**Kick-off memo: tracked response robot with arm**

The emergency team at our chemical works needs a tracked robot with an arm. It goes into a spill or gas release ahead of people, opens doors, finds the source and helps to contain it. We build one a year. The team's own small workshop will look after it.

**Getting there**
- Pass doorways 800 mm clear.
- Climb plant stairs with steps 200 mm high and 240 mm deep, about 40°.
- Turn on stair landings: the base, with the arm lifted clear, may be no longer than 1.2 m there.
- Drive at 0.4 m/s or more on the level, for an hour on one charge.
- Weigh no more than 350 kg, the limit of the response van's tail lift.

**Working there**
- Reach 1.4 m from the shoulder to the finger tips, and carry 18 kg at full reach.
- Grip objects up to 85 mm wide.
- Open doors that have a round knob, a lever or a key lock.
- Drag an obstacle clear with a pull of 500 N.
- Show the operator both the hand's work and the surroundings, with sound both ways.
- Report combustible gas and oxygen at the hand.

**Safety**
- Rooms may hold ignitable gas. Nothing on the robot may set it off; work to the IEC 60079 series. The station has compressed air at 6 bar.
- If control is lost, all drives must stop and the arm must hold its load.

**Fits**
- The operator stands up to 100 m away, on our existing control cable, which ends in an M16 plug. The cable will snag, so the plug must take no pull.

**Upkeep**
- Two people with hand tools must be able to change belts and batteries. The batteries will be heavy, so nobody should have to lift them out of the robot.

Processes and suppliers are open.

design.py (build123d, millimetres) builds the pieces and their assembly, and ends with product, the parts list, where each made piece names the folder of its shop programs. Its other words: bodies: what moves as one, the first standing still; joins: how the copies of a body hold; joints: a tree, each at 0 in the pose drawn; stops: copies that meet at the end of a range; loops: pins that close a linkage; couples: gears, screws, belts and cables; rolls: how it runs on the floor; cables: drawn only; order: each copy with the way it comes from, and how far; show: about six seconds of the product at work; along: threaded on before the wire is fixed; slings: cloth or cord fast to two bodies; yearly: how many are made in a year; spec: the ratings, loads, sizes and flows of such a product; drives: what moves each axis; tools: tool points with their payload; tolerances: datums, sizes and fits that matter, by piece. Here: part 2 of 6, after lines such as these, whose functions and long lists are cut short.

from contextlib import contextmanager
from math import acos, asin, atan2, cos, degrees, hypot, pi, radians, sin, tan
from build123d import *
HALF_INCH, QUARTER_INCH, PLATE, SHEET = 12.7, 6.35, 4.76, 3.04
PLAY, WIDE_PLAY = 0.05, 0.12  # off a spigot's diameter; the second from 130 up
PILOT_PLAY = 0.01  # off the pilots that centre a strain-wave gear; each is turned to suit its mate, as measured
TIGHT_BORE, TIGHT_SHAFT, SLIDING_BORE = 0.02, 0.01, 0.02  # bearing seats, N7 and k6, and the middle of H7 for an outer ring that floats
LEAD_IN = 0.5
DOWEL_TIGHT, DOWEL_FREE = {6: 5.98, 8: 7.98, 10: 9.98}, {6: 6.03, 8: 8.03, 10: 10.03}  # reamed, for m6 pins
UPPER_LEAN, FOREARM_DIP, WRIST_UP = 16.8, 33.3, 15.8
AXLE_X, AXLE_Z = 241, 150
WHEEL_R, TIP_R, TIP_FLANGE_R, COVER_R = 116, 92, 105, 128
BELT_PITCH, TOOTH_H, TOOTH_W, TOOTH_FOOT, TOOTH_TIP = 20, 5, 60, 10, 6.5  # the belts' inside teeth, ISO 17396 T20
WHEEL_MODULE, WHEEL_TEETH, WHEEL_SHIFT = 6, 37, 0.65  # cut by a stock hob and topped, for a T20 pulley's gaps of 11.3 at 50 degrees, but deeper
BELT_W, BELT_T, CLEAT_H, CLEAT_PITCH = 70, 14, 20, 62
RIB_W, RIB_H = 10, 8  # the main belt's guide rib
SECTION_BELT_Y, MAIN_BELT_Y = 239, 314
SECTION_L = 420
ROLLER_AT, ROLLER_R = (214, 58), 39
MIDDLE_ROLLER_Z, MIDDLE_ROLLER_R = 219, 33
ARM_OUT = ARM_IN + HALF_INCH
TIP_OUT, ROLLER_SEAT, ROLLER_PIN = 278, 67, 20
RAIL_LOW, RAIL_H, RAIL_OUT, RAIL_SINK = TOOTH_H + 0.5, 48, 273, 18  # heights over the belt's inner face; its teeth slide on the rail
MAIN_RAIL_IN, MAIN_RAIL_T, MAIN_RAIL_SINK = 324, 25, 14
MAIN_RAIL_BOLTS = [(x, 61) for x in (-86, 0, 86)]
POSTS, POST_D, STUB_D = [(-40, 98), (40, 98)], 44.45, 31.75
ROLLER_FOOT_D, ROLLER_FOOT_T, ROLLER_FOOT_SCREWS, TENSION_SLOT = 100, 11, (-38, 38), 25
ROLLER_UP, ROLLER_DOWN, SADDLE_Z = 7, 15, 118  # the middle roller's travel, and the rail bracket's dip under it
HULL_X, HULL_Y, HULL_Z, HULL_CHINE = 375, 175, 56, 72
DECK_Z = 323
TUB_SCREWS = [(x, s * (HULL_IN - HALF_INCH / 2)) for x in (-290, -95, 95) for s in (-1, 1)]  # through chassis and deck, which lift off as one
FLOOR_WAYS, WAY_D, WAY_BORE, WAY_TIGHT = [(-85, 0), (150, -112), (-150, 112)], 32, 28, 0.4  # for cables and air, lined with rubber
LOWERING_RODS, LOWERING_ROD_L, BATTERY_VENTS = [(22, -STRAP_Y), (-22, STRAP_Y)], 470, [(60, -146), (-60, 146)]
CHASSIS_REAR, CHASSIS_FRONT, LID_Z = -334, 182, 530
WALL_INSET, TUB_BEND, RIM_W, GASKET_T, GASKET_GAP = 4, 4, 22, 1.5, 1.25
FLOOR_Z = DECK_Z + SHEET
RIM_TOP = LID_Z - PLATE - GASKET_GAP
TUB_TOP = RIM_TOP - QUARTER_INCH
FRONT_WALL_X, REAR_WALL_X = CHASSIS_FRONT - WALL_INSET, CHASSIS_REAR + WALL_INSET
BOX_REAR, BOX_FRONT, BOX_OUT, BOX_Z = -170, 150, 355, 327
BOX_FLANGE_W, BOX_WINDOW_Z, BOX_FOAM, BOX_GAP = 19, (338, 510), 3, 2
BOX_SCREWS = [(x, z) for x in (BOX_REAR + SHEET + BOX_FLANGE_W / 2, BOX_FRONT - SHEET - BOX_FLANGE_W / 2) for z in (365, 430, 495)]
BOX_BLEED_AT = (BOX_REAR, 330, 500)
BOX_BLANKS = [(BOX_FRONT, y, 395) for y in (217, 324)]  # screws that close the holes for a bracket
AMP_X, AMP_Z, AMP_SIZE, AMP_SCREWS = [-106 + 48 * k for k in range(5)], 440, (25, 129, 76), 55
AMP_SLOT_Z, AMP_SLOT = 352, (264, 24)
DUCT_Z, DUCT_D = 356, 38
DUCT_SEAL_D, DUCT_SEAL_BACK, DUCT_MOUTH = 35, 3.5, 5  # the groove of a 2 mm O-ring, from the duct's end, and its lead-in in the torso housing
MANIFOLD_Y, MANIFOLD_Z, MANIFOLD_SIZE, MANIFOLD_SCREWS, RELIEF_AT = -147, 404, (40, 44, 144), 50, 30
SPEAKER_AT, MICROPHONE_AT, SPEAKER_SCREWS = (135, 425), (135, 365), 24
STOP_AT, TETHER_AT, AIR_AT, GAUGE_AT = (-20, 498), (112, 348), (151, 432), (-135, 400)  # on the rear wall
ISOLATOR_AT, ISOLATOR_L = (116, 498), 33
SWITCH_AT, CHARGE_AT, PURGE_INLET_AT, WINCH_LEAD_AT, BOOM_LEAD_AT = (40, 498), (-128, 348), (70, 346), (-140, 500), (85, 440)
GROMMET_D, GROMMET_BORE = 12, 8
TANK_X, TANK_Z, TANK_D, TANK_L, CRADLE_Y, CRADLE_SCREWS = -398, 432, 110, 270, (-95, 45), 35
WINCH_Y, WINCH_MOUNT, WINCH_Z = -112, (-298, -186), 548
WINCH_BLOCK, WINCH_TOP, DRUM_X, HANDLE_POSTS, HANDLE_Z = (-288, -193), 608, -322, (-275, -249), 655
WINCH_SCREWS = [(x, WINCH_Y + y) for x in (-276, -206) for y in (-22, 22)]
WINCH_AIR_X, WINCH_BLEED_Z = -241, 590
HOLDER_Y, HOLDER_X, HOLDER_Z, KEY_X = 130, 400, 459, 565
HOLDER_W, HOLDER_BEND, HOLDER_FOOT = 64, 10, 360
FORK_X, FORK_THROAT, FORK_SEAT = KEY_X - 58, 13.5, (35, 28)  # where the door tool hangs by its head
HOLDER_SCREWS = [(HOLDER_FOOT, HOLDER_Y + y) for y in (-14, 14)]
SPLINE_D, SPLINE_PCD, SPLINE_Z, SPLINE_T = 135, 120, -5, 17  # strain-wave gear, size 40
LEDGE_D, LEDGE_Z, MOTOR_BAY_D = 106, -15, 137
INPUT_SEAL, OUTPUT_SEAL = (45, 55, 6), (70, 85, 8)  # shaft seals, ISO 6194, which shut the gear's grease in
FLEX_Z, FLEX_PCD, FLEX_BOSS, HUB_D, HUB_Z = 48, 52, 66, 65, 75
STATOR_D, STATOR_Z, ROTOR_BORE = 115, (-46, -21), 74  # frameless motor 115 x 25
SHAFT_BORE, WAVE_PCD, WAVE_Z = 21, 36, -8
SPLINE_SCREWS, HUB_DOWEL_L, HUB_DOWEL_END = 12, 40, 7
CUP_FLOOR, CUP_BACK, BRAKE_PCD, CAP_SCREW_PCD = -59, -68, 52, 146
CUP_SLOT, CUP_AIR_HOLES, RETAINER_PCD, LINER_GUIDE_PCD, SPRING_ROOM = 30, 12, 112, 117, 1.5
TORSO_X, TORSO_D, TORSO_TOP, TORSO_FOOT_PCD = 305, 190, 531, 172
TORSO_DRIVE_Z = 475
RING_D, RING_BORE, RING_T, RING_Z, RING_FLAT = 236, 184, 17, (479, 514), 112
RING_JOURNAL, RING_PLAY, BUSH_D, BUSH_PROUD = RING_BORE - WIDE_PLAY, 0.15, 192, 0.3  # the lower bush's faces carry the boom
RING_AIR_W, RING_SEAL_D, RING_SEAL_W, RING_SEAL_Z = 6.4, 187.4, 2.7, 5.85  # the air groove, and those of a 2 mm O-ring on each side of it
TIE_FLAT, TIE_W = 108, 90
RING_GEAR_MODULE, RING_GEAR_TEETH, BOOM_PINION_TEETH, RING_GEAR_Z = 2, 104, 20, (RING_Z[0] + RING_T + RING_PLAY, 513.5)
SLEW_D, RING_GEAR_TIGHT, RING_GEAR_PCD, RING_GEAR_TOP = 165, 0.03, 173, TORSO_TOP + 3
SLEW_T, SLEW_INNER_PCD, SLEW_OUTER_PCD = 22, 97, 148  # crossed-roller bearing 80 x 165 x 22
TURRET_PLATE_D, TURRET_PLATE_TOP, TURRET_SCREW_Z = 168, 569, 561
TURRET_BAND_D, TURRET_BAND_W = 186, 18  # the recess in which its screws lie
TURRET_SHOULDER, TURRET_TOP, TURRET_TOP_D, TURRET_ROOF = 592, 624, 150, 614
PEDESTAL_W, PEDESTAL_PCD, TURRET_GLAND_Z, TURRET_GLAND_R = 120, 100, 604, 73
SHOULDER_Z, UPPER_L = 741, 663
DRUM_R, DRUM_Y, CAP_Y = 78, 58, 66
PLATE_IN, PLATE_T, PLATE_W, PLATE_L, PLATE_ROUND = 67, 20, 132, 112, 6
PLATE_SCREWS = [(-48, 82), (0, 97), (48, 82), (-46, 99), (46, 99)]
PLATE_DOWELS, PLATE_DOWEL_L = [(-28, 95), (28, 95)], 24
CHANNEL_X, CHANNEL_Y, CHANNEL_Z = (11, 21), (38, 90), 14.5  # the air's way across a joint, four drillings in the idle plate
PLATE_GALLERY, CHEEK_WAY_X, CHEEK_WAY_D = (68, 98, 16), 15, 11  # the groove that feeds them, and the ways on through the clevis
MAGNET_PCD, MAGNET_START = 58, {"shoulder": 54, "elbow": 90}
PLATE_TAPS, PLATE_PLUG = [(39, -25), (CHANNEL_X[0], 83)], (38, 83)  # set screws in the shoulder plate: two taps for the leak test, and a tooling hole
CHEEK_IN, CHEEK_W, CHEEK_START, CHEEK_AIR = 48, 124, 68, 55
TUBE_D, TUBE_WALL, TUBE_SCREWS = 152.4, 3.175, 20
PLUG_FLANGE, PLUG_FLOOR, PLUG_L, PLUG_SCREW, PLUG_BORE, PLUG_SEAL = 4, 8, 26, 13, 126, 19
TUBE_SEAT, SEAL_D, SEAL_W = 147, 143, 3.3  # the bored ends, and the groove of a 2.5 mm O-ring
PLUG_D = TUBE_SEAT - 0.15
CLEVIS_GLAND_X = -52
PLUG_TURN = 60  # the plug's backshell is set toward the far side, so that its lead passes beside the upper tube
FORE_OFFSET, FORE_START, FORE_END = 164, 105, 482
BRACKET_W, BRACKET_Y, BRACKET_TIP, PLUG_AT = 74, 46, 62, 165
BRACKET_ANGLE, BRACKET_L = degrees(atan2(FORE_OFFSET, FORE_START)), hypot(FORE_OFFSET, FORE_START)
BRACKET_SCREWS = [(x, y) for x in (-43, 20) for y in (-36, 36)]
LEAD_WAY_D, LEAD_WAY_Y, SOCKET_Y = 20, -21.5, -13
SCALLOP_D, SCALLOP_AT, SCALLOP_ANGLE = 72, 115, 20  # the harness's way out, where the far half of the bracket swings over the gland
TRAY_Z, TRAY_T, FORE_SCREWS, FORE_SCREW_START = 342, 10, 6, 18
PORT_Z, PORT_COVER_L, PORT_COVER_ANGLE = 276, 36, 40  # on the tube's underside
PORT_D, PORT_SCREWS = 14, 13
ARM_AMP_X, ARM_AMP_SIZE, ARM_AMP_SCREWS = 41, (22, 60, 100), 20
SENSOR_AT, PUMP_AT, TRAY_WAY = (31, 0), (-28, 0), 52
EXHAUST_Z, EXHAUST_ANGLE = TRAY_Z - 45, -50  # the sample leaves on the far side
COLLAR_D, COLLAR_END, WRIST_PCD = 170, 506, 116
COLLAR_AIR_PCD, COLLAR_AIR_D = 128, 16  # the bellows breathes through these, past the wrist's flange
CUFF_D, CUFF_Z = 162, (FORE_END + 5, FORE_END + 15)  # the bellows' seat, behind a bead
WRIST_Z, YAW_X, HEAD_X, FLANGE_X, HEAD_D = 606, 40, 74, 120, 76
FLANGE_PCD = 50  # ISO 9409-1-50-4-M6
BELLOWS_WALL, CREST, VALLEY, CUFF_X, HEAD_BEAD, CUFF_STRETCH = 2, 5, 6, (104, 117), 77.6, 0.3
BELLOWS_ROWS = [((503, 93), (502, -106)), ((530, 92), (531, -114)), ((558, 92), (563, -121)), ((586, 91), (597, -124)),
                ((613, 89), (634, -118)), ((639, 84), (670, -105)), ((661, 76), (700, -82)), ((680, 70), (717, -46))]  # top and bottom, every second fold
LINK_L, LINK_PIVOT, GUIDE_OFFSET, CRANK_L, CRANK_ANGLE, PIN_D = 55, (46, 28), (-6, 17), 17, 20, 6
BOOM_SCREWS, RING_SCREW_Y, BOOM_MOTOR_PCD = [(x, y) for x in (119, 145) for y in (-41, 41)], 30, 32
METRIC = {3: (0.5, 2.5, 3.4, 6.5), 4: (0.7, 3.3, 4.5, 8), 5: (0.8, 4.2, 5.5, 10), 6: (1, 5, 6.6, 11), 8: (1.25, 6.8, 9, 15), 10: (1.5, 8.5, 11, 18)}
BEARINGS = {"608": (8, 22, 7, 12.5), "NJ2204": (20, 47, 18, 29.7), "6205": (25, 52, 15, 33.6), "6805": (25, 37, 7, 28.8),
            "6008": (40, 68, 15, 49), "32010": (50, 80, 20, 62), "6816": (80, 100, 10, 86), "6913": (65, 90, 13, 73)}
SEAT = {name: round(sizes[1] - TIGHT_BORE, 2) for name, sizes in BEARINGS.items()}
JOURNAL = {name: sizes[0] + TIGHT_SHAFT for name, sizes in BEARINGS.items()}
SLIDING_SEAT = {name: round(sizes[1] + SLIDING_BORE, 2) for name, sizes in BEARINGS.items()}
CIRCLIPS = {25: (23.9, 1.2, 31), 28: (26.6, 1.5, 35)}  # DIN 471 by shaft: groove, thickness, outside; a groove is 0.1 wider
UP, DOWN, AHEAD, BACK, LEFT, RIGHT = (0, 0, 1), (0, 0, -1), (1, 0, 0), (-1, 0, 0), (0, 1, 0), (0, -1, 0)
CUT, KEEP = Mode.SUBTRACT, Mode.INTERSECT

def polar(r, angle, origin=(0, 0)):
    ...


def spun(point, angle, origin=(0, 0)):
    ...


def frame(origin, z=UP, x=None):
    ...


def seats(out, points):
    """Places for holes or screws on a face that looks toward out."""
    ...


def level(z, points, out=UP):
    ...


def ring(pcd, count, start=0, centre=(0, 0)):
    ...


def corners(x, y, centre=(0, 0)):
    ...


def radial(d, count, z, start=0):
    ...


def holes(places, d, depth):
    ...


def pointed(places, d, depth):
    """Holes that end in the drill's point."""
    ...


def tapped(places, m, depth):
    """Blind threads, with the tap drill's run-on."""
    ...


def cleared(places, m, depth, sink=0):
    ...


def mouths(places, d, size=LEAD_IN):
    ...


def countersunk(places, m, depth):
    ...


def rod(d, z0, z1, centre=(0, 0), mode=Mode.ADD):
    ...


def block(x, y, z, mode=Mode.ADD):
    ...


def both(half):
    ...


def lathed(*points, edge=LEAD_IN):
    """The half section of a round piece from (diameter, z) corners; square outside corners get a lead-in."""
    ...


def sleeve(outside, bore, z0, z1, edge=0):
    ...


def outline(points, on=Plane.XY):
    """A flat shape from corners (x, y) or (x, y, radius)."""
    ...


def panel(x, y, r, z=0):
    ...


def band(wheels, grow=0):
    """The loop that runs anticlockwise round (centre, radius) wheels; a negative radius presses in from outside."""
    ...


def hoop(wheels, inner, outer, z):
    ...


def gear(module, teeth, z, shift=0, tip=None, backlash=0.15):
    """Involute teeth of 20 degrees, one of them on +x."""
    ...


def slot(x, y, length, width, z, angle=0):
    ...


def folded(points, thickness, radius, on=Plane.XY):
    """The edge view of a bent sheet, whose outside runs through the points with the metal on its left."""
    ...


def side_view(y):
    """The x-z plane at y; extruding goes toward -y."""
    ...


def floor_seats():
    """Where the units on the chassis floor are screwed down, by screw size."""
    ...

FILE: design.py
ROLLER_JOURNAL = [(STUB_D, -0.4), (ROLLER_PIN, -0.4), (ROLLER_PIN, ROLLER_SEAT), (0, ROLLER_SEAT)]  # z = 0 is the roller's inner face
MIDDLE_FOOT = HULL_Y - MAIN_BELT_Y + BELT_W / 2


def make_roller_axle():
    foot = ARM_OUT - SECTION_BELT_Y + BELT_W / 2
    with BuildPart() as axle:
        revolve(lathed((0, foot), (STUB_D, foot), *ROLLER_JOURNAL))
        tapped(level(foot, [(0, 0)], DOWN) + level(ROLLER_SEAT, [(0, 0)]), 10, 21)
    return axle.part


def make_middle_axle():
    """Its foot slides on the hull's side, to set the main belt's tension from outside."""
    top = MIDDLE_FOOT + ROLLER_FOOT_T
    with BuildPart() as axle:
        revolve(lathed((0, MIDDLE_FOOT), (ROLLER_FOOT_D, MIDDLE_FOOT), (ROLLER_FOOT_D, top), (STUB_D + 8, top), (STUB_D, top + 6), *ROLLER_JOURNAL))
        for x in ROLLER_FOOT_SCREWS:
            extrude(slot(x, (ROLLER_DOWN - ROLLER_UP) / 2, ROLLER_UP + ROLLER_DOWN + 11, 11, MIDDLE_FOOT, 90), ROLLER_FOOT_T, mode=CUT)
        tapped(level(ROLLER_SEAT, [(0, 0)]), 10, 21)
    return axle.part


def make_rail_bracket():
    with BuildPart() as bracket:
        half = [(104, 47, 3), (104, 70, 3), (50, 128, 10), (50, 138, 3)]
        extrude(outline(half + [(0, SADDLE_Z, 60)] + [(-x, z, r) for x, z, r in half[::-1]]), -HALF_INCH)
        holes(level(0, MAIN_RAIL_BOLTS), 10, HALF_INCH)
    return bracket.part


def make_rail_post():
    with BuildPart() as post:
        revolve(sleeve(POST_D, 0, HULL_Y, MAIN_RAIL_IN - HALF_INCH, LEAD_IN))
        tapped(level(HULL_Y, [(0, 0)], DOWN), 10, 21)
    return post.part


def make_main_rail():
    belt = AXLE_Z - WHEEL_R
    with BuildPart() as rail:
        half = [(165, belt + RAIL_LOW, 3), (165, belt + 11, 3), (130, belt + RAIL_H, 3)]
        extrude(outline(half + [(-x, z, r) for x, z, r in half[::-1]]), MAIN_RAIL_T)
        cleared(level(MAIN_RAIL_T, MAIN_RAIL_BOLTS), 10, MAIN_RAIL_T)
        holes(level(MAIN_RAIL_T, MAIN_RAIL_BOLTS), 26, MAIN_RAIL_SINK)
    return rail.part


def track_belt(wheels, rib):
    sunk = BELT_PITCH * WHEEL_TEETH / (2 * pi) - WHEEL_R  # the cords' depth
    back, cord, meshing = band(wheels, BELT_T), band(wheels, sunk), [Vector(*c) for c, r in wheels if r == WHEEL_R]
    count, teeth = round(back.length / CLEAT_PITCH), round(cord.length / BELT_PITCH)
    flank = [(TOOTH_FOOT / 2, 0), (TOOTH_FOOT / 2, sunk), (TOOTH_TIP / 2, sunk + TOOTH_H), (TOOTH_TIP / 2, sunk + TOOTH_H + 1)]
    with BuildPart() as belt:
        with BuildSketch():
            for k in range(count):
                at, way = back.position_at(k / count), back.tangent_at(k / count)
                with Locations(Location(at, (0, 0, degrees(atan2(way.Y, way.X))))):
                    Polygon((-17, 5), (-12, -CLEAT_H - 2), (12, -CLEAT_H - 2), (17, 5), align=None)
            add(Face(band(wheels, BELT_T + CLEAT_H)), mode=KEEP)
            add(hoop(wheels, 0, BELT_T, 0))
        extrude(amount=BELT_W / 2, both=True)
        with BuildSketch():
            for k in range(teeth):
                at, way = cord.position_at(k / teeth), cord.tangent_at(k / teeth)
                if all((at - centre).length > WHEEL_R + 8 for centre in meshing):
                    with Locations(Location(at, (0, 0, degrees(atan2(way.Y, way.X))))):
                        Polygon(*flank, *[(-x, y) for x, y in flank[::-1]], align=None)
            add(hoop(wheels, -TOOTH_H, 1, 0), mode=KEEP)
        extrude(amount=TOOTH_W / 2, both=True)
        if rib:
            extrude(hoop(wheels, -RIB_H, 1, -RIB_W / 2), RIB_W, dir=UP)
    return belt.part


def make_main_belt():
    return track_belt([((-AXLE_X, AXLE_Z), WHEEL_R), ((AXLE_X, AXLE_Z), WHEEL_R), ((0, MIDDLE_ROLLER_Z), -MIDDLE_ROLLER_R - CLEAT_H - BELT_T)], True)


def make_section_belt():
    return track_belt([((0, 0), WHEEL_R), ((SECTION_L, 0), TIP_R), (ROLLER_AT, -ROLLER_R - CLEAT_H - BELT_T)], False)


# ------------------------------------------------------------------ chassis

TUB = [(-HULL_Y, TUB_TOP), (-HULL_Y, DECK_Z), (HULL_Y, DECK_Z), (HULL_Y, TUB_TOP)]
BOX = [(BOX_FRONT, HULL_Y), (BOX_FRONT, BOX_OUT), (BOX_REAR, BOX_OUT), (BOX_REAR, HULL_Y)]
BOX_MIDDLE, TUB_IN = (BOX_REAR + BOX_FRONT) / 2, HULL_Y - SHEET
LID_SCREWS = [(CHASSIS_REAR + RIM_W / 2 + (CHASSIS_FRONT - CHASSIS_REAR - RIM_W) * i / 4, (HULL_Y - RIM_W / 2) * (j - 1))
              for i in range(5) for j in range(3) if i in (0, 4) or j != 1]


def amplifier_seats(x, s):
    return seats((0, -s, 0), [(x, s * TUB_IN, AMP_Z + z) for z in both(AMP_SCREWS)])


def box_seats(s):
    return seats((0, -s, 0), [(x, s * TUB_IN, z) for x, z in BOX_SCREWS])


def make_chassis_tub():
    with BuildPart() as tub:
        extrude(folded(TUB, SHEET, TUB_BEND, Plane.YZ.offset(CHASSIS_REAR)), CHASSIS_FRONT - CHASSIS_REAR, dir=AHEAD)
        for m, spots in (floor_seats() | {6: TUB_SCREWS + LOWERING_RODS}).items():
            cleared(level(FLOOR_Z, spots), m, SHEET)
        holes(level(FLOOR_Z, FLOOR_WAYS), WAY_D + WAY_TIGHT, SHEET)
        for s in (-1, 1):
            cleared([p for x in AMP_X for p in amplifier_seats(x, s)], 4, SHEET)
            cleared(box_seats(s), 5, SHEET)
        extrude(side_view(0) * slot(BOX_MIDDLE, AMP_SLOT_Z, *AMP_SLOT, 0), HULL_Y, both=True, mode=CUT)
    return tub.part


def end_wall():
    """x lies across the chassis, y is the height; the outside is at z = 0."""
    return outline([(-TUB_IN, TUB_TOP), (-TUB_IN, FLOOR_Z, TUB_BEND), (TUB_IN, FLOOR_Z, TUB_BEND), (TUB_IN, TUB_TOP)])


DUCT_SCREWS = [(-26, DUCT_Z), (26, DUCT_Z)]
MANIFOLD_BOLTS = [(MANIFOLD_Y, MANIFOLD_Z + z) for z in both(MANIFOLD_SCREWS)]
CRADLE_BOLTS = [(y, TANK_Z + z) for y in CRADLE_Y for z in both(CRADLE_SCREWS)]


def make_front_wall():
    with BuildPart() as wall:
        extrude(end_wall(), -PLATE)
        holes(level(0, [(0, DUCT_Z)]), DUCT_D + 0.4, PLATE)
        holes(level(0, DUCT_SCREWS + corners(SPEAKER_SCREWS, SPEAKER_SCREWS, SPEAKER_AT)), 4, PLATE)
        cleared(level(0, MANIFOLD_BOLTS), 6, PLATE)
        holes(level(0, [(MANIFOLD_Y, MANIFOLD_Z + RELIEF_AT)]), 16, PLATE)
        holes(level(0, [SPEAKER_AT]), GROMMET_D - 0.1, PLATE)
        holes(level(0, [MICROPHONE_AT, BOOM_LEAD_AT]), 12, PLATE)
    return wall.part


def make_rear_wall():
    """Seen from inside the chassis, so the outside is at z = -PLATE."""
    with BuildPart() as wall:
        extrude(end_wall(), -PLATE)
        cleared(level(0, CRADLE_BOLTS), 6, PLATE)
        holes(level(0, [STOP_AT, SWITCH_AT, ISOLATOR_AT]), 22.3, PLATE)  # IEC 60947-5-1, 22 mm
        holes(level(0, [TETHER_AT, CHARGE_AT]), 16, PLATE)
        holes(level(0, [AIR_AT]), 25, PLATE)
        holes(level(0, [PURGE_INLET_AT, WINCH_LEAD_AT]), 12, PLATE)
        holes(level(0, [GAUGE_AT]), 5, PLATE)
    return wall.part


def lid_frame(thickness, z, hole):
    with BuildPart() as rim:
        extrude(panel((CHASSIS_REAR, CHASSIS_FRONT), both(HULL_Y), 3, z), thickness)
        extrude(panel((CHASSIS_REAR + RIM_W, CHASSIS_FRONT - RIM_W), both(HULL_Y - RIM_W), 8, z), thickness, mode=CUT)
        holes(level(z + thickness, LID_SCREWS), hole, thickness)
    return rim.part


def make_chassis_rim():
    return lid_frame(QUARTER_INCH, TUB_TOP, 5)


def make_lid_gasket():
    return lid_frame(GASKET_T, RIM_TOP, 6)


def make_lid():
    with BuildPart() as lid:
        extrude(panel((CHASSIS_REAR, CHASSIS_FRONT), both(HULL_Y), 3, LID_Z), -PLATE)
        countersunk(level(LID_Z, LID_SCREWS), 5, PLATE)
        cleared(level(LID_Z, WINCH_SCREWS), 6, PLATE)
        holes(level(LID_Z, [(WINCH_AIR_X, WINCH_Y)]), 5, PLATE)
    return lid.part


def make_side_box():
    with BuildPart() as box:
        extrude(folded(BOX, SHEET, TUB_BEND, Plane.XY.offset(BOX_Z + SHEET)), LID_Z - BOX_Z - 2 * SHEET, dir=UP)
        holes(seats(BACK, [BOX_BLEED_AT]), 5, SHEET)
        holes(seats(AHEAD, BOX_BLANKS), 4, SHEET)
    return box.part


def make_box_plate():
    with BuildPart() as plate:
        extrude(outline([BOX[0], (*BOX[1], TUB_BEND + SHEET), (*BOX[2], TUB_BEND + SHEET), BOX[3]]), SHEET)
    return plate.part


def box_frame(thickness, hole):
    """Fills the side box's mouth; lies in x and y as the chassis does in x and z."""
    rear, front = BOX_REAR + SHEET, BOX_FRONT - SHEET
    with BuildPart() as rim:
        extrude(panel((rear, front), (BOX_Z + SHEET, LID_Z - SHEET), 1), thickness)
        extrude(panel((rear + BOX_FLANGE_W, front - BOX_FLANGE_W), BOX_WINDOW_Z, 5), thickness, mode=CUT)
        holes(level(thickness, BOX_SCREWS), hole, thickness)
    return rim.part


def make_box_flange():
    return box_frame(QUARTER_INCH, 5)


def make_box_gasket():
    return box_frame(BOX_FOAM, 6)


DUCT_L = TORSO_X - 84 - (FRONT_WALL_X - PLATE)
DUCT_SEAL_Z = DUCT_L - DUCT_SEAL_BACK


def make_duct():
    """Takes air and the arm's harness from the chassis into the torso housing; z = 0 is the wall's inside."""
    with BuildPart() as duct:
        revolve(lathed((30, -4), (62, -4), (62, 0), (DUCT_D - 0.2, 0), (DUCT_D - 0.2, DUCT_L), (30, DUCT_L)))
        revolve(sleeve(DUCT_D, DUCT_SEAL_D, *(DUCT_SEAL_Z + z for z in both(RING_SEAL_W / 2))), mode=CUT)
        cleared(level(0, [(x, 0) for x, _ in DUCT_SCREWS]), 4, 4)
        block(both(40), (22, 40), (-4, 0), CUT)
        block(both(40), (-40, -22), (-4, 0), CUT)
    return duct.part


PURGE_AT = 22  # out from the wall


def make_air_manifold():
    """Holds the purge valve and the relief valve; z = 0 lies on the front wall, y is up."""
    depth, width, height = MANIFOLD_SIZE
    with BuildPart() as manifold:
        extrude(panel(both(width / 2), both(height / 2), 4), depth)
        tapped(level(0, [(0, z) for z in both(MANIFOLD_SCREWS)], DOWN), 6, 14)
        holes(level(depth, [(0, RELIEF_AT)]), 14.5, depth)
        holes(level(depth, [(0, RELIEF_AT)]), 16, 11)
        top = seats(LEFT, [(0, height / 2, PURGE_AT)])
        holes(top, 8.5, height / 2 - RELIEF_AT)
        holes(top, 10, 11)
    return manifold.part


CRADLE_EAR = TANK_D / 2 + 15


def make_tank_cradle():
    """A slit ring about the tank's axis; +x points at the rear wall."""
    wall = REAR_WALL_X - TANK_X
    with BuildPart() as cradle:
        with BuildSketch() as shape:
            Circle(TANK_D / 2 + 8)
            with Locations((wall / 2, 0)):
                Rectangle(wall, 2 * CRADLE_SCREWS + 16)
            with Locations((-CRADLE_EAR + 5, 0)):
                Rectangle(26, 28)
            fillet([v for v in shape.vertices() if abs(hypot(v.X, v.Y) - TANK_D / 2 - 8) < 0.01 and abs(v.Y) > 1], 5)
            Circle(TANK_D / 2, mode=CUT)
            with Locations((-CRADLE_EAR, 0)):
                Rectangle(50, 5, mode=CUT)
        extrude(amount=HALF_INCH / 2, both=True)
        tapped(seats(AHEAD, [(wall, z, 0) for z in both(CRADLE_SCREWS)]), 6, 13)
        cleared(seats(LEFT, [(-CRADLE_EAR, 14, 0)]), 6, 14)
        holes(seats(RIGHT, [(-CRADLE_EAR, -14, 0)]), 6, 14)
    return cradle.part


def make_winch_mount():
    with BuildPart() as mount:
        extrude(panel(WINCH_MOUNT, (WINCH_Y - 40, WINCH_Y + 40), 3, LID_Z), WINCH_Z - LID_Z)
        cleared(level(WINCH_Z, WINCH_SCREWS), 6, WINCH_Z - LID_Z)
        holes(level(WINCH_Z, [(WINCH_AIR_X, WINCH_Y)]), 6, WINCH_Z - LID_Z)
    return mount.part


def make_winch_handle():
    """The arm lifts the winch line's end by this bar."""
    middle = sum(HANDLE_POSTS) / 2
    with BuildPart() as bar:
        extrude(panel((middle - 38, middle + 38), both(10), 4, HANDLE_Z), 8)
        holes(level(HANDLE_Z + 8, [(x, 0) for x in HANDLE_POSTS]), DOWEL_TIGHT[8], 8)
    return bar.part


HOLDER = [(HOLDER_FOOT - 14, DECK_Z), (HOLDER_X, DECK_Z), (HOLDER_X, HOLDER_Z - QUARTER_INCH), (KEY_X + 16, HOLDER_Z - QUARTER_INCH)]


def make_tool_holder():
    with BuildPart() as holder:
        extrude(folded(HOLDER, QUARTER_INCH, HOLDER_BEND, side_view(0)), HOLDER_W / 2, both=True)
        cleared(level(DECK_Z + QUARTER_INCH, [(x, y - HOLDER_Y) for x, y in HOLDER_SCREWS]), 6, QUARTER_INCH)
        holes(level(HOLDER_Z, [(KEY_X, 0)]), 12.6, QUARTER_INCH)
        extrude(Pos(FORK_X, 0, 0) * panel(*(both(size / 2) for size in FORK_SEAT), 2, HOLDER_Z), -QUARTER_INCH, mode=CUT)
        block((FORK_X - FORK_THROAT / 2, FORK_X + FORK_THROAT / 2), (-HOLDER_W, 0), (HOLDER_Z - QUARTER_INCH, HOLDER_Z), CUT)
    return holder.part


KEY_BAR_Z, KEY_NOSE = 43, -36
KEY_BLADE, KEY_SLOT, KEY_DEPTH = (8, 2.2, 78.5), 4, 9.5
KEY_SCREW = frame((0, 6, KEY_NOSE + KEY_DEPTH - 4), LEFT)


def make_key_tool():
    """Hangs by its collar, at z = 0; a set screw clamps the door's key in its slotted nose."""
    with BuildPart() as key:
        revolve(lathed((0, KEY_NOSE), (8, KEY_NOSE), (12, KEY_NOSE + 3), (12, 0), (17, 0), (17, 8), (12, 8), (12, KEY_BAR_Z + 8), (0, KEY_BAR_Z + 8)))
        block(both(6), (-KEY_BLADE[1] / 2, KEY_SLOT - KEY_BLADE[1] / 2), (KEY_NOSE, KEY_NOSE + KEY_DEPTH), CUT)
        holes([KEY_SCREW], 4, 6)
        holes(seats(AHEAD, [(6, 0, KEY_BAR_Z)]), DOWEL_TIGHT[8], 12)
    return key.part


# ------------------------------------------------------------------ joint cartridge

# The rotor is located by its near bearing, and the arm by the output bearing; the other bearing of each pair floats in its seat
NEAR_BEARING_Z, FAR_BEARING_Z, OUTPUT_BEARING_Z, IDLE_BEARING_Z = CUP_FLOOR - 7, FLEX_Z + 1, 50, -77
SHAFT_END, OUTPUT_SHOULDER, PLATE_SEAT = FAR_BEARING_Z + BEARINGS["6805"][2], OUTPUT_BEARING_Z + BEARINGS["6913"][2], HUB_Z - 2
SPLINE_BOLTS, HUB_DOWELS, RETAINER_SCREWS, LINER_GUIDE_SCREWS = ring(SPLINE_PCD, SPLINE_SCREWS, 15), ring(FLEX_PCD, 4, 22.5), ring(RETAINER_PCD, 6), ring(LINER_GUIDE_PCD, 4, 45)
INPUT_SEAL_Z = WAVE_Z - INPUT_SEAL[2]
# The wall between gear and motor, as (diameter, z) corners
GEAR_WALL = [(SPLINE_D, SPLINE_Z), (LEDGE_D, SPLINE_Z), (LEDGE_D, WAVE_Z), (INPUT_SEAL[1], WAVE_Z), (INPUT_SEAL[1], INPUT_SEAL_Z), (50, INPUT_SEAL_Z), (50, LEDGE_Z), (MOTOR_BAY_D, LEDGE_Z)]


def make_output_hub():
    """The rotor's far bearing slides in it, against a wave spring."""
    pilot, seat, floor = FLEX_BOSS + PILOT_PLAY, SLIDING_SEAT["6805"], SHAFT_END + SPRING_ROOM
    with BuildPart() as hub:
        revolve(lathed((pilot, FLEX_Z - 3), (72, FLEX_Z - 3), (72, OUTPUT_BEARING_Z), (JOURNAL["6913"], OUTPUT_BEARING_Z), (JOURNAL["6913"], HUB_Z), (22, HUB_Z), (22, floor),
                       (seat, floor), (seat, FLEX_Z), (pilot, FLEX_Z)))
        cleared(level(HUB_Z, ring(FLEX_PCD, 8)), 8, HUB_Z - FLEX_Z)
        holes(level(HUB_Z, HUB_DOWELS), DOWEL_TIGHT[6], HUB_Z - FLEX_Z)
    return hub.part


def make_output_cap():
    pilot, seal = SPLINE_D - PILOT_PLAY, OUTPUT_SEAL[1]
    with BuildPart() as cap:
        revolve(lathed((SEAT["6913"], OUTPUT_BEARING_Z), (pilot, OUTPUT_BEARING_Z), (pilot, DRUM_Y), (2 * DRUM_R, DRUM_Y), (2 * DRUM_R, CAP_Y), (96, CAP_Y),
                       (96, CAP_Y + 6), (seal, CAP_Y + 6), (seal, OUTPUT_SHOULDER), (SEAT["6913"], OUTPUT_SHOULDER)))
        cleared(level(CAP_Y, ring(CAP_SCREW_PCD, 8, 22.5)), 4, CAP_Y - DRUM_Y, 4.5)
        tapped(level(OUTPUT_BEARING_Z, RETAINER_SCREWS, DOWN), 4, 9)
    return cap.part


def make_bearing_retainer():
    """Holds the output bearing's outer ring against the cap's shoulder; z = 0 lies on the cap."""
    with BuildPart() as retainer:
        revolve(sleeve(RETAINER_PCD + 14, OUTPUT_SEAL[1], -SHEET, 0))
        cleared(level(0, RETAINER_SCREWS), 4, SHEET)
    return retainer.part


def make_seal_collar():
    """The drive plate holds the output bearing's inner ring through it, and the output seal runs on it; it is faced to suit."""
    with BuildPart() as collar:
        revolve(sleeve(OUTPUT_SEAL[0], HUB_D - TIGHT_BORE, OUTPUT_SHOULDER, PLATE_SEAT, LEAD_IN))
    return collar.part


LEAD_HOLE_R = 32.5


def make_motor_cup():
    """Holds stator, brake and encoder; its boss carries the joint's idle bearing. Leads and air pass the slot at -x and the holes in its floor."""
    rim, pilot = STATOR_Z[1] + 2, MOTOR_BAY_D - PILOT_PLAY
    with BuildPart() as cup:
        revolve(lathed((STATOR_D, rim), (124, rim), (124, 4 - DRUM_Y), (pilot, 4 - DRUM_Y), (pilot, -DRUM_Y), (2 * DRUM_R, -DRUM_Y), (2 * DRUM_R, -CAP_Y),
                       (85, -CAP_Y), (85, -PLATE_IN), (JOURNAL["6816"], -PLATE_IN), (JOURNAL["6816"], IDLE_BEARING_Z), (72, IDLE_BEARING_Z), (72, CUP_BACK), (33, CUP_BACK), (33, NEAR_BEARING_Z),
                       (SEAT["6805"], NEAR_BEARING_Z), (SEAT["6805"], CUP_FLOOR), (110, CUP_FLOOR), (110, STATOR_Z[0]), (STATOR_D, STATOR_Z[0])))
        block((-70, -50), both(CUP_SLOT / 2), (4 - DRUM_Y, rim), CUT)
        extrude(panel((-64, -40), both(CUP_SLOT / 2), 6, CUP_FLOOR), rim - CUP_FLOOR, mode=CUT)
        cleared(level(-CAP_Y, ring(CAP_SCREW_PCD, 8, 22.5), DOWN), 4, CAP_Y - DRUM_Y, 4.5)
        tapped(level(-CAP_Y, LINER_GUIDE_SCREWS, DOWN), 4, 9)
        holes(level(CUP_FLOOR, ring(BRAKE_PCD, 6, 30)), 3, CUP_FLOOR - CUP_BACK)
        holes(level(CUP_FLOOR, ring(2 * LEAD_HOLE_R, CUP_AIR_HOLES)), 6, CUP_FLOOR - CUP_BACK)
        holes(level(CUP_FLOOR, ring(2 * LEAD_HOLE_R + 4, 2)), 11, 5)
    return cup.part


BRAKE_FLATS, BRAKE_HUB, BRAKE_TOP, BRAKE_FOOT = 25.5, -47, -29, 7  # the brake lies inside the rotor, and its foot holds the near bearing's outer ring


def make_rotor_shaft():
    """Is hard anodised, for the input seal runs on it."""
    (a, b), end, pilot, (groove, thickness, _) = STATOR_Z, JOURNAL["6805"], 28 - PILOT_PLAY, CIRCLIPS[25]
    lip = NEAR_BEARING_Z - thickness - 0.1
    with BuildPart() as shaft:
        revolve(lathed((SHAFT_BORE, CUP_BACK - 4), (end, CUP_BACK - 4), (end, lip), (groove, lip), (groove, NEAR_BEARING_Z), (end, NEAR_BEARING_Z), (end, CUP_FLOOR), (28, CUP_FLOOR), (28, a + 1),
                       (ROTOR_BORE - 0.04, a + 1), (ROTOR_BORE - 0.04, b), (78, b), (78, b + 2), (INPUT_SEAL[0], b + 2), (INPUT_SEAL[0], WAVE_Z), (pilot, WAVE_Z), (pilot, FAR_BEARING_Z),
                       (end, FAR_BEARING_Z), (end, SHAFT_END), (SHAFT_BORE, SHAFT_END)))
        revolve(sleeve(66, 28, a + 1, BRAKE_TOP + 2), mode=CUT)
        for s in (-1, 1):
            block(both(15), sorted((s * BRAKE_FLATS / 2, s * 15)), (CUP_FLOOR, BRAKE_HUB), CUT)
        tapped(level(WAVE_Z, ring(WAVE_PCD, 4)), 4, 9)
    return shaft.part


# ------------------------------------------------------------------ torso

AIR_Z, AIR_SLANT = RING_Z[0] + RING_T / 2, 54
RING_GEAR_SCREWS, BASE_DOWEL_L = ring(RING_GEAR_PCD, 8, 22.5), 24


def make_torso_housing():
    z, waist = TORSO_DRIVE_Z, DECK_Z + 40
    with BuildPart() as housing:
        revolve(lathed((158, DECK_Z), (186, DECK_Z), (186, waist), (TORSO_D, waist + 2), (TORSO_D, RING_Z[0] - RING_PLAY), (RING_JOURNAL, RING_Z[0] - RING_PLAY), (RING_JOURNAL, RING_GEAR_Z[0]),
                       (SLEW_D, RING_GEAR_Z[0]), (SLEW_D, TORSO_TOP), (SPLINE_D, TORSO_TOP), *[(d, z + height) for d, height in GEAR_WALL], (MOTOR_BAY_D, z - DRUM_Y), (158, z - DRUM_Y)))
        tapped(level(DECK_Z, ring(TORSO_FOOT_PCD, 8, 22.5), DOWN), 6, 14)
        tapped(level(z - DRUM_Y, ring(CAP_SCREW_PCD, 8, 22.5), DOWN), 4, 10)
        holes(level(z + SPLINE_Z, SPLINE_BOLTS), 8, SPLINE_Z - LEDGE_Z)
        holes(level(DECK_Z, ring(TORSO_FOOT_PCD, 2, 90), DOWN), DOWEL_TIGHT[8], BASE_DOWEL_L / 2 + 1)
        tapped(level(RING_GEAR_Z[0], RING_GEAR_SCREWS), 4, 9)
        tapped(level(TORSO_TOP, ring(SLEW_OUTER_PCD, 10)), 5, 12)
        duct = seats(BACK, [(-TORSO_D / 2, 0, DUCT_Z)])
        holes(duct, DUCT_D, 22)
        mouths(duct, DUCT_D, DUCT_MOUTH)
        holes([frame((0, RING_JOURNAL / 2, AIR_Z), (0, *polar(1, AIR_SLANT))) * Pos(0, 0, 6)], 4, 54)  # air from the motor's bay to the boom
    return housing.part

def make_ring_gear():
    """Its hub is the upper boom ring's journal; its bore grips the housing's neck and the slewing ring alike, and so centres the turret on the gear."""
    (low, high), bore = RING_GEAR_Z, SLEW_D - RING_GEAR_TIGHT
    with BuildPart() as wheel:
        extrude(gear(RING_GEAR_MODULE, RING_GEAR_TEETH, low), high - low)
        revolve(sleeve(RING_JOURNAL, 0, low, RING_GEAR_TOP, LEAD_IN))
        rod(bore, low, RING_GEAR_TOP, mode=CUT)
        mouths(level(low, [(0, 0)], DOWN) + level(RING_GEAR_TOP, [(0, 0)]), bore)
        cleared(level(RING_GEAR_TOP, RING_GEAR_SCREWS), 4, RING_GEAR_TOP - low)
    return wheel.part


def make_boom_ring():
    with BuildPart() as hoop_:
        revolve(sleeve(RING_D, BUSH_D + WIDE_PLAY, BUSH_PROUD, RING_T - BUSH_PROUD, LEAD_IN))
        block((RING_FLAT, RING_D), both(60), (0, RING_T), CUT)
        block((-RING_D, -TIE_FLAT), both(60), (0, RING_T), CUT)
        tapped(seats(AHEAD, [(RING_FLAT, y, RING_T / 2) for y in both(RING_SCREW_Y)]), 5, 12)
        tapped(seats(BACK, [(-TIE_FLAT, y, RING_T / 2) for y in both(RING_SCREW_Y)]), 4, 9)
        holes(seats(AHEAD, [(RING_FLAT, 0, RING_T / 2)]), 5, 20)
    return hoop_.part


def make_boom_bush():
    """In the lower ring its middle groove feeds the boom with air at any angle, between two O-rings; in the upper ring the grooves hold grease."""
    middle = RING_T / 2
    with BuildPart() as bush:
        revolve(sleeve(BUSH_D, RING_BORE, 0, RING_T, LEAD_IN))
        for z, width in ((middle, RING_AIR_W), (middle - RING_SEAL_Z, RING_SEAL_W), (middle + RING_SEAL_Z, RING_SEAL_W)):
            rod(RING_SEAL_D, z - width / 2, z + width / 2, mode=CUT)
        holes(seats(AHEAD, [(BUSH_D / 2, 0, middle)]), 5, 4)
    return bush.part


TIE_SCREWS = [(y, z + RING_T / 2) for y in both(RING_SCREW_Y) for z in RING_Z]


def make_ring_tie():
    """Joins the two rings on the side away from the boom; y is the height."""
    with BuildPart() as tie:
        extrude(panel(both(TIE_W / 2), (RING_Z[0], RING_Z[1] + RING_T), 3), PLATE)
        countersunk(level(PLATE, TIE_SCREWS), 4, PLATE)
    return tie.part


SLEW_TOP = TORSO_TOP + SLEW_T


def make_turret_plate():
    hub, seat, pilot = TORSO_DRIVE_Z + HUB_Z, JOURNAL["6913"] + PILOT_PLAY, 80 - PILOT_PLAY
    with BuildPart() as plate:
        revolve(lathed((22, hub), (seat, hub), (seat, hub - 2), (pilot, hub - 2), (pilot, SLEW_TOP), (112, SLEW_TOP), (112, SLEW_TOP + 1.5),
                       (TURRET_PLATE_D - WIDE_PLAY, SLEW_TOP + 1.5), (TURRET_PLATE_D - WIDE_PLAY, TURRET_PLATE_TOP), (22, TURRET_PLATE_TOP)))
        cleared(level(TURRET_PLATE_TOP, ring(FLEX_PCD, 8)), 8, 19, 7)
        holes(level(hub, HUB_DOWELS, DOWN), DOWEL_FREE[6], HUB_DOWEL_END + 0.5)
        cleared(level(TURRET_PLATE_TOP, ring(SLEW_INNER_PCD, 10)), 5, 16, 6)
        tapped(radial(TURRET_PLATE_D, 12, TURRET_SCREW_Z, 15), 6, 13)
    return plate.part


# A steel liner keeps the harness off the spinning rotor shaft, with 1 mm all round; it is held at both ends
LINER_D, LINER_BORE, LINER_BUSH_L, LINER_END, LINER_GUIDE_BACK = 19, 17, 16, -83, -83.5
LINER_L = TURRET_PLATE_TOP - TORSO_DRIVE_Z - LINER_END


def make_liner_bush():
    """z = 0 lies on the turret plate; its lip covers the liner's edge."""
    with BuildPart() as bush:
        revolve(lathed((LINER_D + 0.1, -LINER_BUSH_L), (22.07, -LINER_BUSH_L), (22.07, 0), (30, 0), (30, 4), (LINER_BORE + 6, 4), (LINER_BORE, 1), (LINER_BORE, 0), (LINER_D + 0.1, 0)))
    return bush.part


def make_liner_guide():
    """The bearing of the liner's lower end, on the boss of the torso's motor cup; the harness bends over its bell mouth, and the motor's leads pass its windows."""
    bore, pilot, floor, lip, mouth = LINER_D + 0.15, JOURNAL["6816"] + PLAY, IDLE_BEARING_Z - 0.5, LINER_END - 1, LINER_END - 5
    with BuildPart() as guide:
        revolve(lathed((bore, floor), (pilot, floor), (pilot, -PLATE_IN - 0.5), (86, -PLATE_IN - 0.5), (86, -CAP_Y), (LINER_GUIDE_PCD + 13, -CAP_Y), (LINER_GUIDE_PCD + 13, LINER_GUIDE_BACK),
                       (30, LINER_GUIDE_BACK), (30, mouth), (LINER_BORE + 6, mouth), (LINER_BORE, lip - 1), (LINER_BORE, lip), (bore, lip)))
        holes(level(floor, ring(52, 6)), 20, floor - LINER_GUIDE_BACK)
        cleared(level(-CAP_Y, LINER_GUIDE_SCREWS), 4, -CAP_Y - LINER_GUIDE_BACK)
    return guide.part


TURRET_SCREWS = radial(TURRET_BAND_D + 0.2, 12, TURRET_SCREW_Z, 15)


def make_turret():
    low, high = (TURRET_SCREW_Z + z for z in both(TURRET_BAND_W / 2))
    with BuildPart() as turret:
        revolve(lathed((TURRET_PLATE_D, RING_GEAR_TOP + 6), (183, RING_GEAR_TOP + 6), (183, RING_GEAR_TOP + 1), (TORSO_D, RING_GEAR_TOP + 1), (TORSO_D, low), (TURRET_BAND_D, low),
                       (TURRET_BAND_D, high), (TORSO_D, high), (TORSO_D, TURRET_SHOULDER), (TURRET_TOP_D, TURRET_TOP), (76, TURRET_TOP), (76, TURRET_ROOF),
                       (124, TURRET_ROOF), (124, TURRET_SHOULDER), (160, TURRET_PLATE_TOP + 8), (160, TURRET_PLATE_TOP), (TURRET_PLATE_D, TURRET_PLATE_TOP)))
        cleared(level(TURRET_TOP, ring(PEDESTAL_PCD, 8, 22.5)), 8, TURRET_TOP - TURRET_ROOF)
        holes(level(TURRET_TOP, ring(PEDESTAL_PCD, 2)), DOWEL_FREE[10], TURRET_TOP - TURRET_ROOF)
        countersunk(TURRET_SCREWS, 6, 10)
        gland = seats(BACK, [(-TORSO_D / 2, 0, TURRET_GLAND_Z)])
        holes(gland, 26, TORSO_D / 2 - TURRET_GLAND_R)
        holes(gland, 16, 36)
    return turret.part


# ------------------------------------------------------------------ shoulder and elbow; z is the joint's axis


def drum_bores():
    """The seats of the gear, the input seal, the output cap and the motor cup."""
    revolve(lathed((0, -DRUM_Y), (MOTOR_BAY_D + 1, -DRUM_Y), (MOTOR_BAY_D, LEAD_IN - DRUM_Y), *GEAR_WALL[::-1], (SPLINE_D, DRUM_Y - LEAD_IN), (SPLINE_D + 1, DRUM_Y), (0, DRUM_Y), edge=0), mode=CUT)
    mouths(level(WAVE_Z, [(0, 0)]), INPUT_SEAL[1])
    holes(level(SPLINE_Z, SPLINE_BOLTS), 8, SPLINE_Z - LEDGE_Z)
    tapped(level(DRUM_Y, ring(CAP_SCREW_PCD, 8, 22.5)) + level(-DRUM_Y, ring(CAP_SCREW_PCD, 8, 22.5), DOWN), 4, 10)


PEDESTAL_H, PEDESTAL_WAY = SHOULDER_Z - TURRET_TOP, -27
PEDESTAL_PLUGS = [(19 - PEDESTAL_H, y) for y in both(33)]  # set screws in two tooling holes


def make_shoulder_housing():
    """The pedestal points to -x."""
    with BuildPart() as housing:
        with BuildSketch() as shape:
            Circle(DRUM_R)
            with Locations((-PEDESTAL_H / 2, 0)):
                Rectangle(PEDESTAL_H, PEDESTAL_W)
            fillet([v for v in shape.vertices() if -DRUM_R < v.X < -10], 20)
        extrude(amount=DRUM_Y, both=True)
        drum_bores()
        tapped(seats(BACK, [(-PEDESTAL_H, y, z) for y, z in ring(PEDESTAL_PCD, 8, 22.5)]), 8, 15)
        holes(seats(BACK, [(-PEDESTAL_H, y, z) for y, z in ring(PEDESTAL_PCD, 2)]), DOWEL_TIGHT[10], BASE_DOWEL_L - (TURRET_TOP - TURRET_ROOF) + 1)
        holes(seats(BACK, [(-PEDESTAL_H, 0, PEDESTAL_WAY)]), 24, PEDESTAL_H - 64)
        tapped(level(-DRUM_Y, PEDESTAL_PLUGS, DOWN), 5, 6)
    return housing.part


# The bracket's slanted face, in the elbow housing, whose neck points to -x: z along the tube, x toward the tube's top
BRACKET_FACE = frame((-BRACKET_L, 0, 0), (*polar(1, 180 + BRACKET_ANGLE), 0), (*polar(1, 90 + BRACKET_ANGLE), 0))
SOCKET_SEAT = frame((-PLUG_AT, BRACKET_W / 2, SOCKET_Y), LEFT, BACK)
PLUG_SEAT = SOCKET_SEAT * Rot(0, 0, -PLUG_TURN)
SOCKET_SCREWS, SOCKET_HOLE = corners(12.3, 12.3), 23.5  # MIL-DTL-38999 series III, shell 15


def make_elbow_housing():
    half, slope = BRACKET_W / 2, tan(radians(BRACKET_ANGLE))
    tip = polar(BRACKET_TIP, 90 + BRACKET_ANGLE, (-BRACKET_L, 0))
    with BuildPart() as housing:
        with BuildSketch() as shape:
            Circle(DRUM_R)
            Polygon((0, -half), (0, half), (tip[0], half), tip, (half * slope - BRACKET_L, -half), align=None)
            fillet([v for v in shape.vertices() if -DRUM_R < v.X < -10], 12)
        extrude(amount=BRACKET_Y, both=True)
        rod(SCALLOP_D, 0, BRACKET_Y, polar(SCALLOP_AT, 180 - SCALLOP_ANGLE), mode=CUT)
        rod(2 * DRUM_R, -DRUM_Y, DRUM_Y)
        drum_bores()
        tapped([BRACKET_FACE * p for p in level(0, BRACKET_SCREWS)], 8, 16)
        holes([SOCKET_SEAT], SOCKET_HOLE, BRACKET_W)
        tapped([SOCKET_SEAT * p for p in level(0, SOCKET_SCREWS)], 3, 8)
        pointed(seats(BACK, [(-BRACKET_L - 20, 0, LEAD_WAY_Y)]), LEAD_WAY_D, BRACKET_L + 20 - 65)
    return housing.part


def plate_blank(cut_corners):
    """z = 0 is the inner face and y runs along the upper arm."""
    half = PLATE_W / 2
    end = [(half, PLATE_L - 20), (24, PLATE_L), (-24, PLATE_L), (-half, PLATE_L - 20)] if cut_corners else [(half, PLATE_L), (-half, PLATE_L)]
    with BuildSketch() as shape:
        Circle(DRUM_R + 1)
        Polygon((-half, 0), (half, 0), *end, align=None)
        fillet([v for v in shape.vertices() if 10 < v.Y < 60], 25)
        fillet([v for v in shape.vertices() if v.Y > 80], PLATE_ROUND + 2)
    extrude(shape.face(), PLATE_T)
    fillet(faces().sort_by(Axis.Z)[-1].edges(), PLATE_ROUND)
    cleared(level(PLATE_T, PLATE_SCREWS[: 3 if cut_corners else 5]), 6, PLATE_T, 6.5)


def make_drive_plate():
    with BuildPart() as plate:
        plate_blank(False)
        holes(level(0, [(0, 0)], DOWN), 100, PLATE_SEAT - PLATE_IN)
        holes(level(0, [(0, 0)], DOWN), HUB_D + PLAY, HUB_Z - PLATE_IN)
        countersunk(level(PLATE_T, ring(FLEX_PCD, 8)), 8, PLATE_T)
        holes(level(HUB_Z - PLATE_IN, HUB_DOWELS, DOWN), DOWEL_FREE[6], HUB_DOWEL_END + 0.5)
        holes(level(0, PLATE_DOWELS, DOWN), DOWEL_FREE[10], PLATE_DOWEL_L / 2 + 1)
    return plate.part


CHANNEL_ENDS = seats(LEFT, [(s * x, PLATE_L, CHANNEL_Z) for x in CHANNEL_X for s in (-1, 1)])


def idle_plate(joint):
    """The idle bearing floats in its seat. A gallery behind it and four drillings take the air to the clevis, wide enough for what the bellows pumps."""
    plate_blank(joint == "elbow")
    centre, seat, (inner, outer, depth) = level(0, [(0, 0)], DOWN), SLIDING_SEAT["6816"], PLATE_GALLERY
    holes(centre, seat, BEARINGS["6816"][2] + 0.5)
    holes(centre, outer, 11)
    revolve(sleeve(outer, inner, 0, depth), mode=CUT)
    mouths(centre, seat)
    cleared(level(PLATE_T, ring(MAGNET_PCD, 3, MAGNET_START[joint])), 4, PLATE_T, 4.5)
    holes(level(PLATE_T, [(0, 0)]), 8, PLATE_T)
    holes(CHANNEL_ENDS, 8, 11)
    pointed(CHANNEL_ENDS, METRIC[8][1], PLATE_L - CHANNEL_Y[0])
    for s in (-1, 1):
        extrude(slot(s * sum(CHANNEL_X) / 2, CHANNEL_Y[1], 20, 10, 0), depth, mode=CUT)


def make_shoulder_plate():
    with BuildPart() as plate:
        idle_plate("shoulder")
        holes(level(PLATE_T, PLATE_TAPS), 4, PLATE_T - CHANNEL_Z)
        tapped(level(PLATE_T, [PLATE_PLUG]), 4, 4)
    return plate.part


def make_elbow_plate():
    with BuildPart() as plate:
        idle_plate("elbow")
    return plate.part


def tube_plug(z):
    """A flange at z, and a spigot with an O-ring groove."""
    seal = z + PLUG_SEAL
    revolve(lathed((0, z), (TUBE_D, z), (TUBE_D, z + PLUG_FLANGE), (PLUG_D, z + PLUG_FLANGE), (PLUG_D, seal), (SEAL_D, seal), (SEAL_D, seal + SEAL_W), (PLUG_D, seal + SEAL_W),
                   (PLUG_D, z + PLUG_L), (PLUG_BORE, z + PLUG_L), (PLUG_BORE, z + PLUG_FLOOR), (0, z + PLUG_FLOOR), edge=0))
    mouths(level(z + PLUG_L, [(0, 0)]), PLUG_BORE)
    chamfer([e for e in edges() if abs(e.center().Z - z - PLUG_L) < 1e-6 and e.length > pi * (PLUG_D - 1)], 1)
    tapped(radial(PLUG_D, TUBE_SCREWS, z + PLUG_SCREW, 9), 4, 6.5)


def make_clevis():
    """Joins a tube's end to two plates; z runs from the joint's axis along the tube."""
    with BuildPart() as clevis:
        tube_plug(PLATE_L)
        for s in (-1, 1):
            extrude(panel(both(CHEEK_W / 2), sorted((s * CHEEK_IN, s * PLATE_IN)), 3, CHEEK_START), PLATE_L - CHEEK_START)
            holes(seats((0, s, 0), [(x, s * PLATE_IN, z) for x, z in PLATE_SCREWS]), 6, PLATE_IN - CHEEK_IN)
            holes(seats((0, s, 0), [(x, s * PLATE_IN, z) for x, z in PLATE_DOWELS]), DOWEL_TIGHT[10], PLATE_DOWEL_L / 2 + 1)
            holes(seats((0, s, 0), [(x, s * PLATE_IN, CHANNEL_Y[1]) for x in both(CHEEK_WAY_X)]), CHEEK_WAY_D - 1, PLATE_IN - CHEEK_AIR)
            holes(level(PLATE_L + PLUG_FLOOR, [(x, s * CHEEK_AIR) for x in both(CHEEK_WAY_X)]), CHEEK_WAY_D, PLATE_L + PLUG_FLOOR - CHANNEL_Y[1] + CHEEK_WAY_D / 2)
        holes(seats(LEFT, [(0, PLATE_IN, 0)]), 2 * DRUM_R + 5, 2 * PLATE_IN)
        holes(level(PLATE_L + PLUG_FLOOR, [(CLEVIS_GLAND_X, 0)]), 16, PLUG_FLOOR)
    return clevis.part


SEAT_L = PLUG_L - PLUG_FLANGE + 1


def arm_tube(start, end, far_seat, rows, openings=()):
    """Both ends are bored; far_seat is where the far end's bore begins, and an opening is its places and its diameter."""
    raw = TUBE_D - 2 * TUBE_WALL
    with BuildPart() as tube:
        revolve(lathed((TUBE_SEAT + 1, start), (TUBE_D, start), (TUBE_D, end), (TUBE_SEAT + 1, end), (TUBE_SEAT, end - 1.5), (TUBE_SEAT, far_seat), (raw, far_seat - 1),
                       (raw, start + SEAT_L + 1), (TUBE_SEAT, start + SEAT_L), (TUBE_SEAT, start + 1.5), edge=0))
        for places, d in openings:
            holes(places, d, 5)
        for count, z, first in rows:
            cleared(radial(TUBE_D, count, z, first), 4, 5)
    return tube.part


UPPER_ROWS = [(TUBE_SCREWS, PLATE_L + PLUG_SCREW, 9), (TUBE_SCREWS, UPPER_L - PLATE_L - PLUG_SCREW, 9)]
FORE_ROWS = [(TUBE_SCREWS, FORE_START + PLUG_SCREW, 9), (FORE_SCREWS, TRAY_Z + TRAY_T / 2, FORE_SCREW_START), (FORE_SCREWS, FORE_END - PLUG_SCREW + PLUG_FLANGE, FORE_SCREW_START)]


def make_upper_tube():
    start = PLATE_L + PLUG_FLANGE
    return arm_tube(start, UPPER_L - start, UPPER_L - start - SEAT_L, UPPER_ROWS)


def port_seats(d, heights=both(PORT_SCREWS)):
    return seats(BACK, [(-d / 2, 0, PORT_Z + z) for z in heights])


def make_forearm_tube():
    openings = [(radial(TUBE_D, 1, EXHAUST_Z, EXHAUST_ANGLE), 4.2), (port_seats(TUBE_D, [0]), PORT_D), (port_seats(TUBE_D), 3)]
    return arm_tube(FORE_START + PLUG_FLANGE, FORE_END, TRAY_Z, FORE_ROWS, openings)


def make_port_cover():
    """Closes the inspection port under the sampling pump."""
    with BuildPart() as cover:
        section = sleeve(TUBE_D + 2 * SHEET, TUBE_D, PORT_Z - PORT_COVER_L / 2, PORT_Z + PORT_COVER_L / 2)
        revolve(Rot(0, 0, 180 - PORT_COVER_ANGLE / 2) * section, revolution_arc=PORT_COVER_ANGLE)
        cleared(port_seats(TUBE_D + 2 * SHEET), 3, SHEET + 1)
    return cover.part


def make_forearm_plug():
    with BuildPart() as plug:
        tube_plug(FORE_START)
        cleared(level(FORE_START + PLUG_FLOOR, BRACKET_SCREWS), 8, PLUG_FLOOR)
        countersunk(level(FORE_START, [(ARM_AMP_X, y) for y in both(ARM_AMP_SCREWS)], DOWN), 4, PLUG_FLOOR)
        extrude(panel((-55, 26), both(29), 10, FORE_START), PLUG_FLOOR, mode=CUT)
    return plug.part


def tray_seats(centre):
    return [(centre[0], centre[1] + y) for y in both(16)]


def make_sensor_tray():
    with BuildPart() as tray:
        revolve(sleeve(PLUG_D, 0, TRAY_Z, TRAY_Z + TRAY_T, LEAD_IN))
        cleared(level(TRAY_Z + TRAY_T, tray_seats(SENSOR_AT) + tray_seats(PUMP_AT)), 4, TRAY_T, 4.5)
        holes(level(TRAY_Z + TRAY_T, [(0, -TRAY_WAY), (0, 0), (0, TRAY_WAY)]), 20, TRAY_T)
        tapped(radial(PLUG_D, *FORE_ROWS[1]), 4, 6.5)
    return tray.part


def make_wrist_collar():
    start = FORE_END - PLUG_L + PLUG_FLANGE
    seal = FORE_END + PLUG_FLANGE - PLUG_SEAL
    with BuildPart() as collar:
        revolve(lathed((PLUG_BORE, start), (PLUG_D, start), (PLUG_D, seal - SEAL_W), (SEAL_D, seal - SEAL_W), (SEAL_D, seal), (PLUG_D, seal), (PLUG_D, FORE_END), (COLLAR_D, FORE_END),
                       (COLLAR_D, CUFF_Z[0]), (CUFF_D, CUFF_Z[0]), (CUFF_D, CUFF_Z[1] + 2), (CUFF_D + 5, CUFF_Z[1] + 2), (CUFF_D + 5, COLLAR_END - 4),
                       (CUFF_D - 3, COLLAR_END), (104, COLLAR_END), (104, COLLAR_END - 10), (PLUG_BORE, COLLAR_END - 10)))
        tapped(radial(PLUG_D, *FORE_ROWS[2]), 4, 6.5)
        holes(level(COLLAR_END, ring(WRIST_PCD, 6, 30)), 5, 10)
        holes(level(COLLAR_END, ring(COLLAR_AIR_PCD, 6)), COLLAR_AIR_D, 14)
    return collar.part


def bellows_rows(inset):
    """Top and bottom (along the tube, across it) of each round section, from the forearm's cuff to the wrist head's."""
    rows = [(Vector(*a), Vector(*b)) for a, b in BELLOWS_ROWS]
    folds = [rows[0]]
    for (a, b), (c, d) in zip(rows, rows[1:]):
        for part, out in ((0.25, CREST), (0.5, -VALLEY), (0.75, CREST), (1, -VALLEY)):
            top, bottom = a + (c - a) * part, b + (d - b) * part
            folds.append((top + (top - bottom).normalized() * out, bottom - (top - bottom).normalized() * out))
    folds[-1] = rows[-1]
    rear, front = CUFF_D / 2 + BELLOWS_WALL, (HEAD_D - CUFF_STRETCH) / 2 + BELLOWS_WALL
    rows = [(Vector(z, rear), Vector(z, -rear)) for z in (CUFF_Z[0], CUFF_Z[1] - 1, CUFF_Z[1])] + folds
    rows += [tuple(Vector(*spun((x, r), WRIST_UP, (WRIST_Z, 0))) for r in (front, -front)) for x in (CUFF_X[0], CUFF_X[0] + 2, CUFF_X[1])]
    sides = []
    for line, s in zip(zip(*rows), (1, -1)):
        normals = [Vector((b - a).Y, -(b - a).X).normalized() * s for a, b in zip(line, line[1:])]
        sides.append([p + (m + n) * (inset / (1 + m.dot(n))) for p, m, n in zip(line, normals[:1] + normals, normals + normals[-1:])])
    return list(zip(*sides))


def bellows_body(inset):
    circles = []
    for top, bottom in bellows_rows(inset):
        middle, across = (top + bottom) / 2, top - bottom
        on = Plane((middle.Y, 0, middle.X), x_dir=(across.Y, 0, across.X), z_dir=(-across.X, 0, across.Y))
        circles.append(Wire([Edge.make_circle(across.length / 2, on, a, a + 60) for a in range(0, 360, 60)]))
    return Solid.make_loft(circles, ruled=True)


def make_bellows():
    """Its folds give enough slack for the wrist's 90 degrees each way."""
    with BuildPart() as bellows:
        add(bellows_body(0))
        add(bellows_body(BELLOWS_WALL), mode=CUT)
    return bellows.part


# ------------------------------------------------------------------ gripper; x = 0 is the wrist's flange, the jaws move along y

GUIDE_PIVOT = (LINK_PIVOT[0] + GUIDE_OFFSET[0], LINK_PIVOT[1] + GUIDE_OFFSET[1])
NOSE_ANGLE = -90 - CRANK_ANGLE  # from a link to its crank
HAND_BOLTS = ring(FLANGE_PCD, 4, 45)
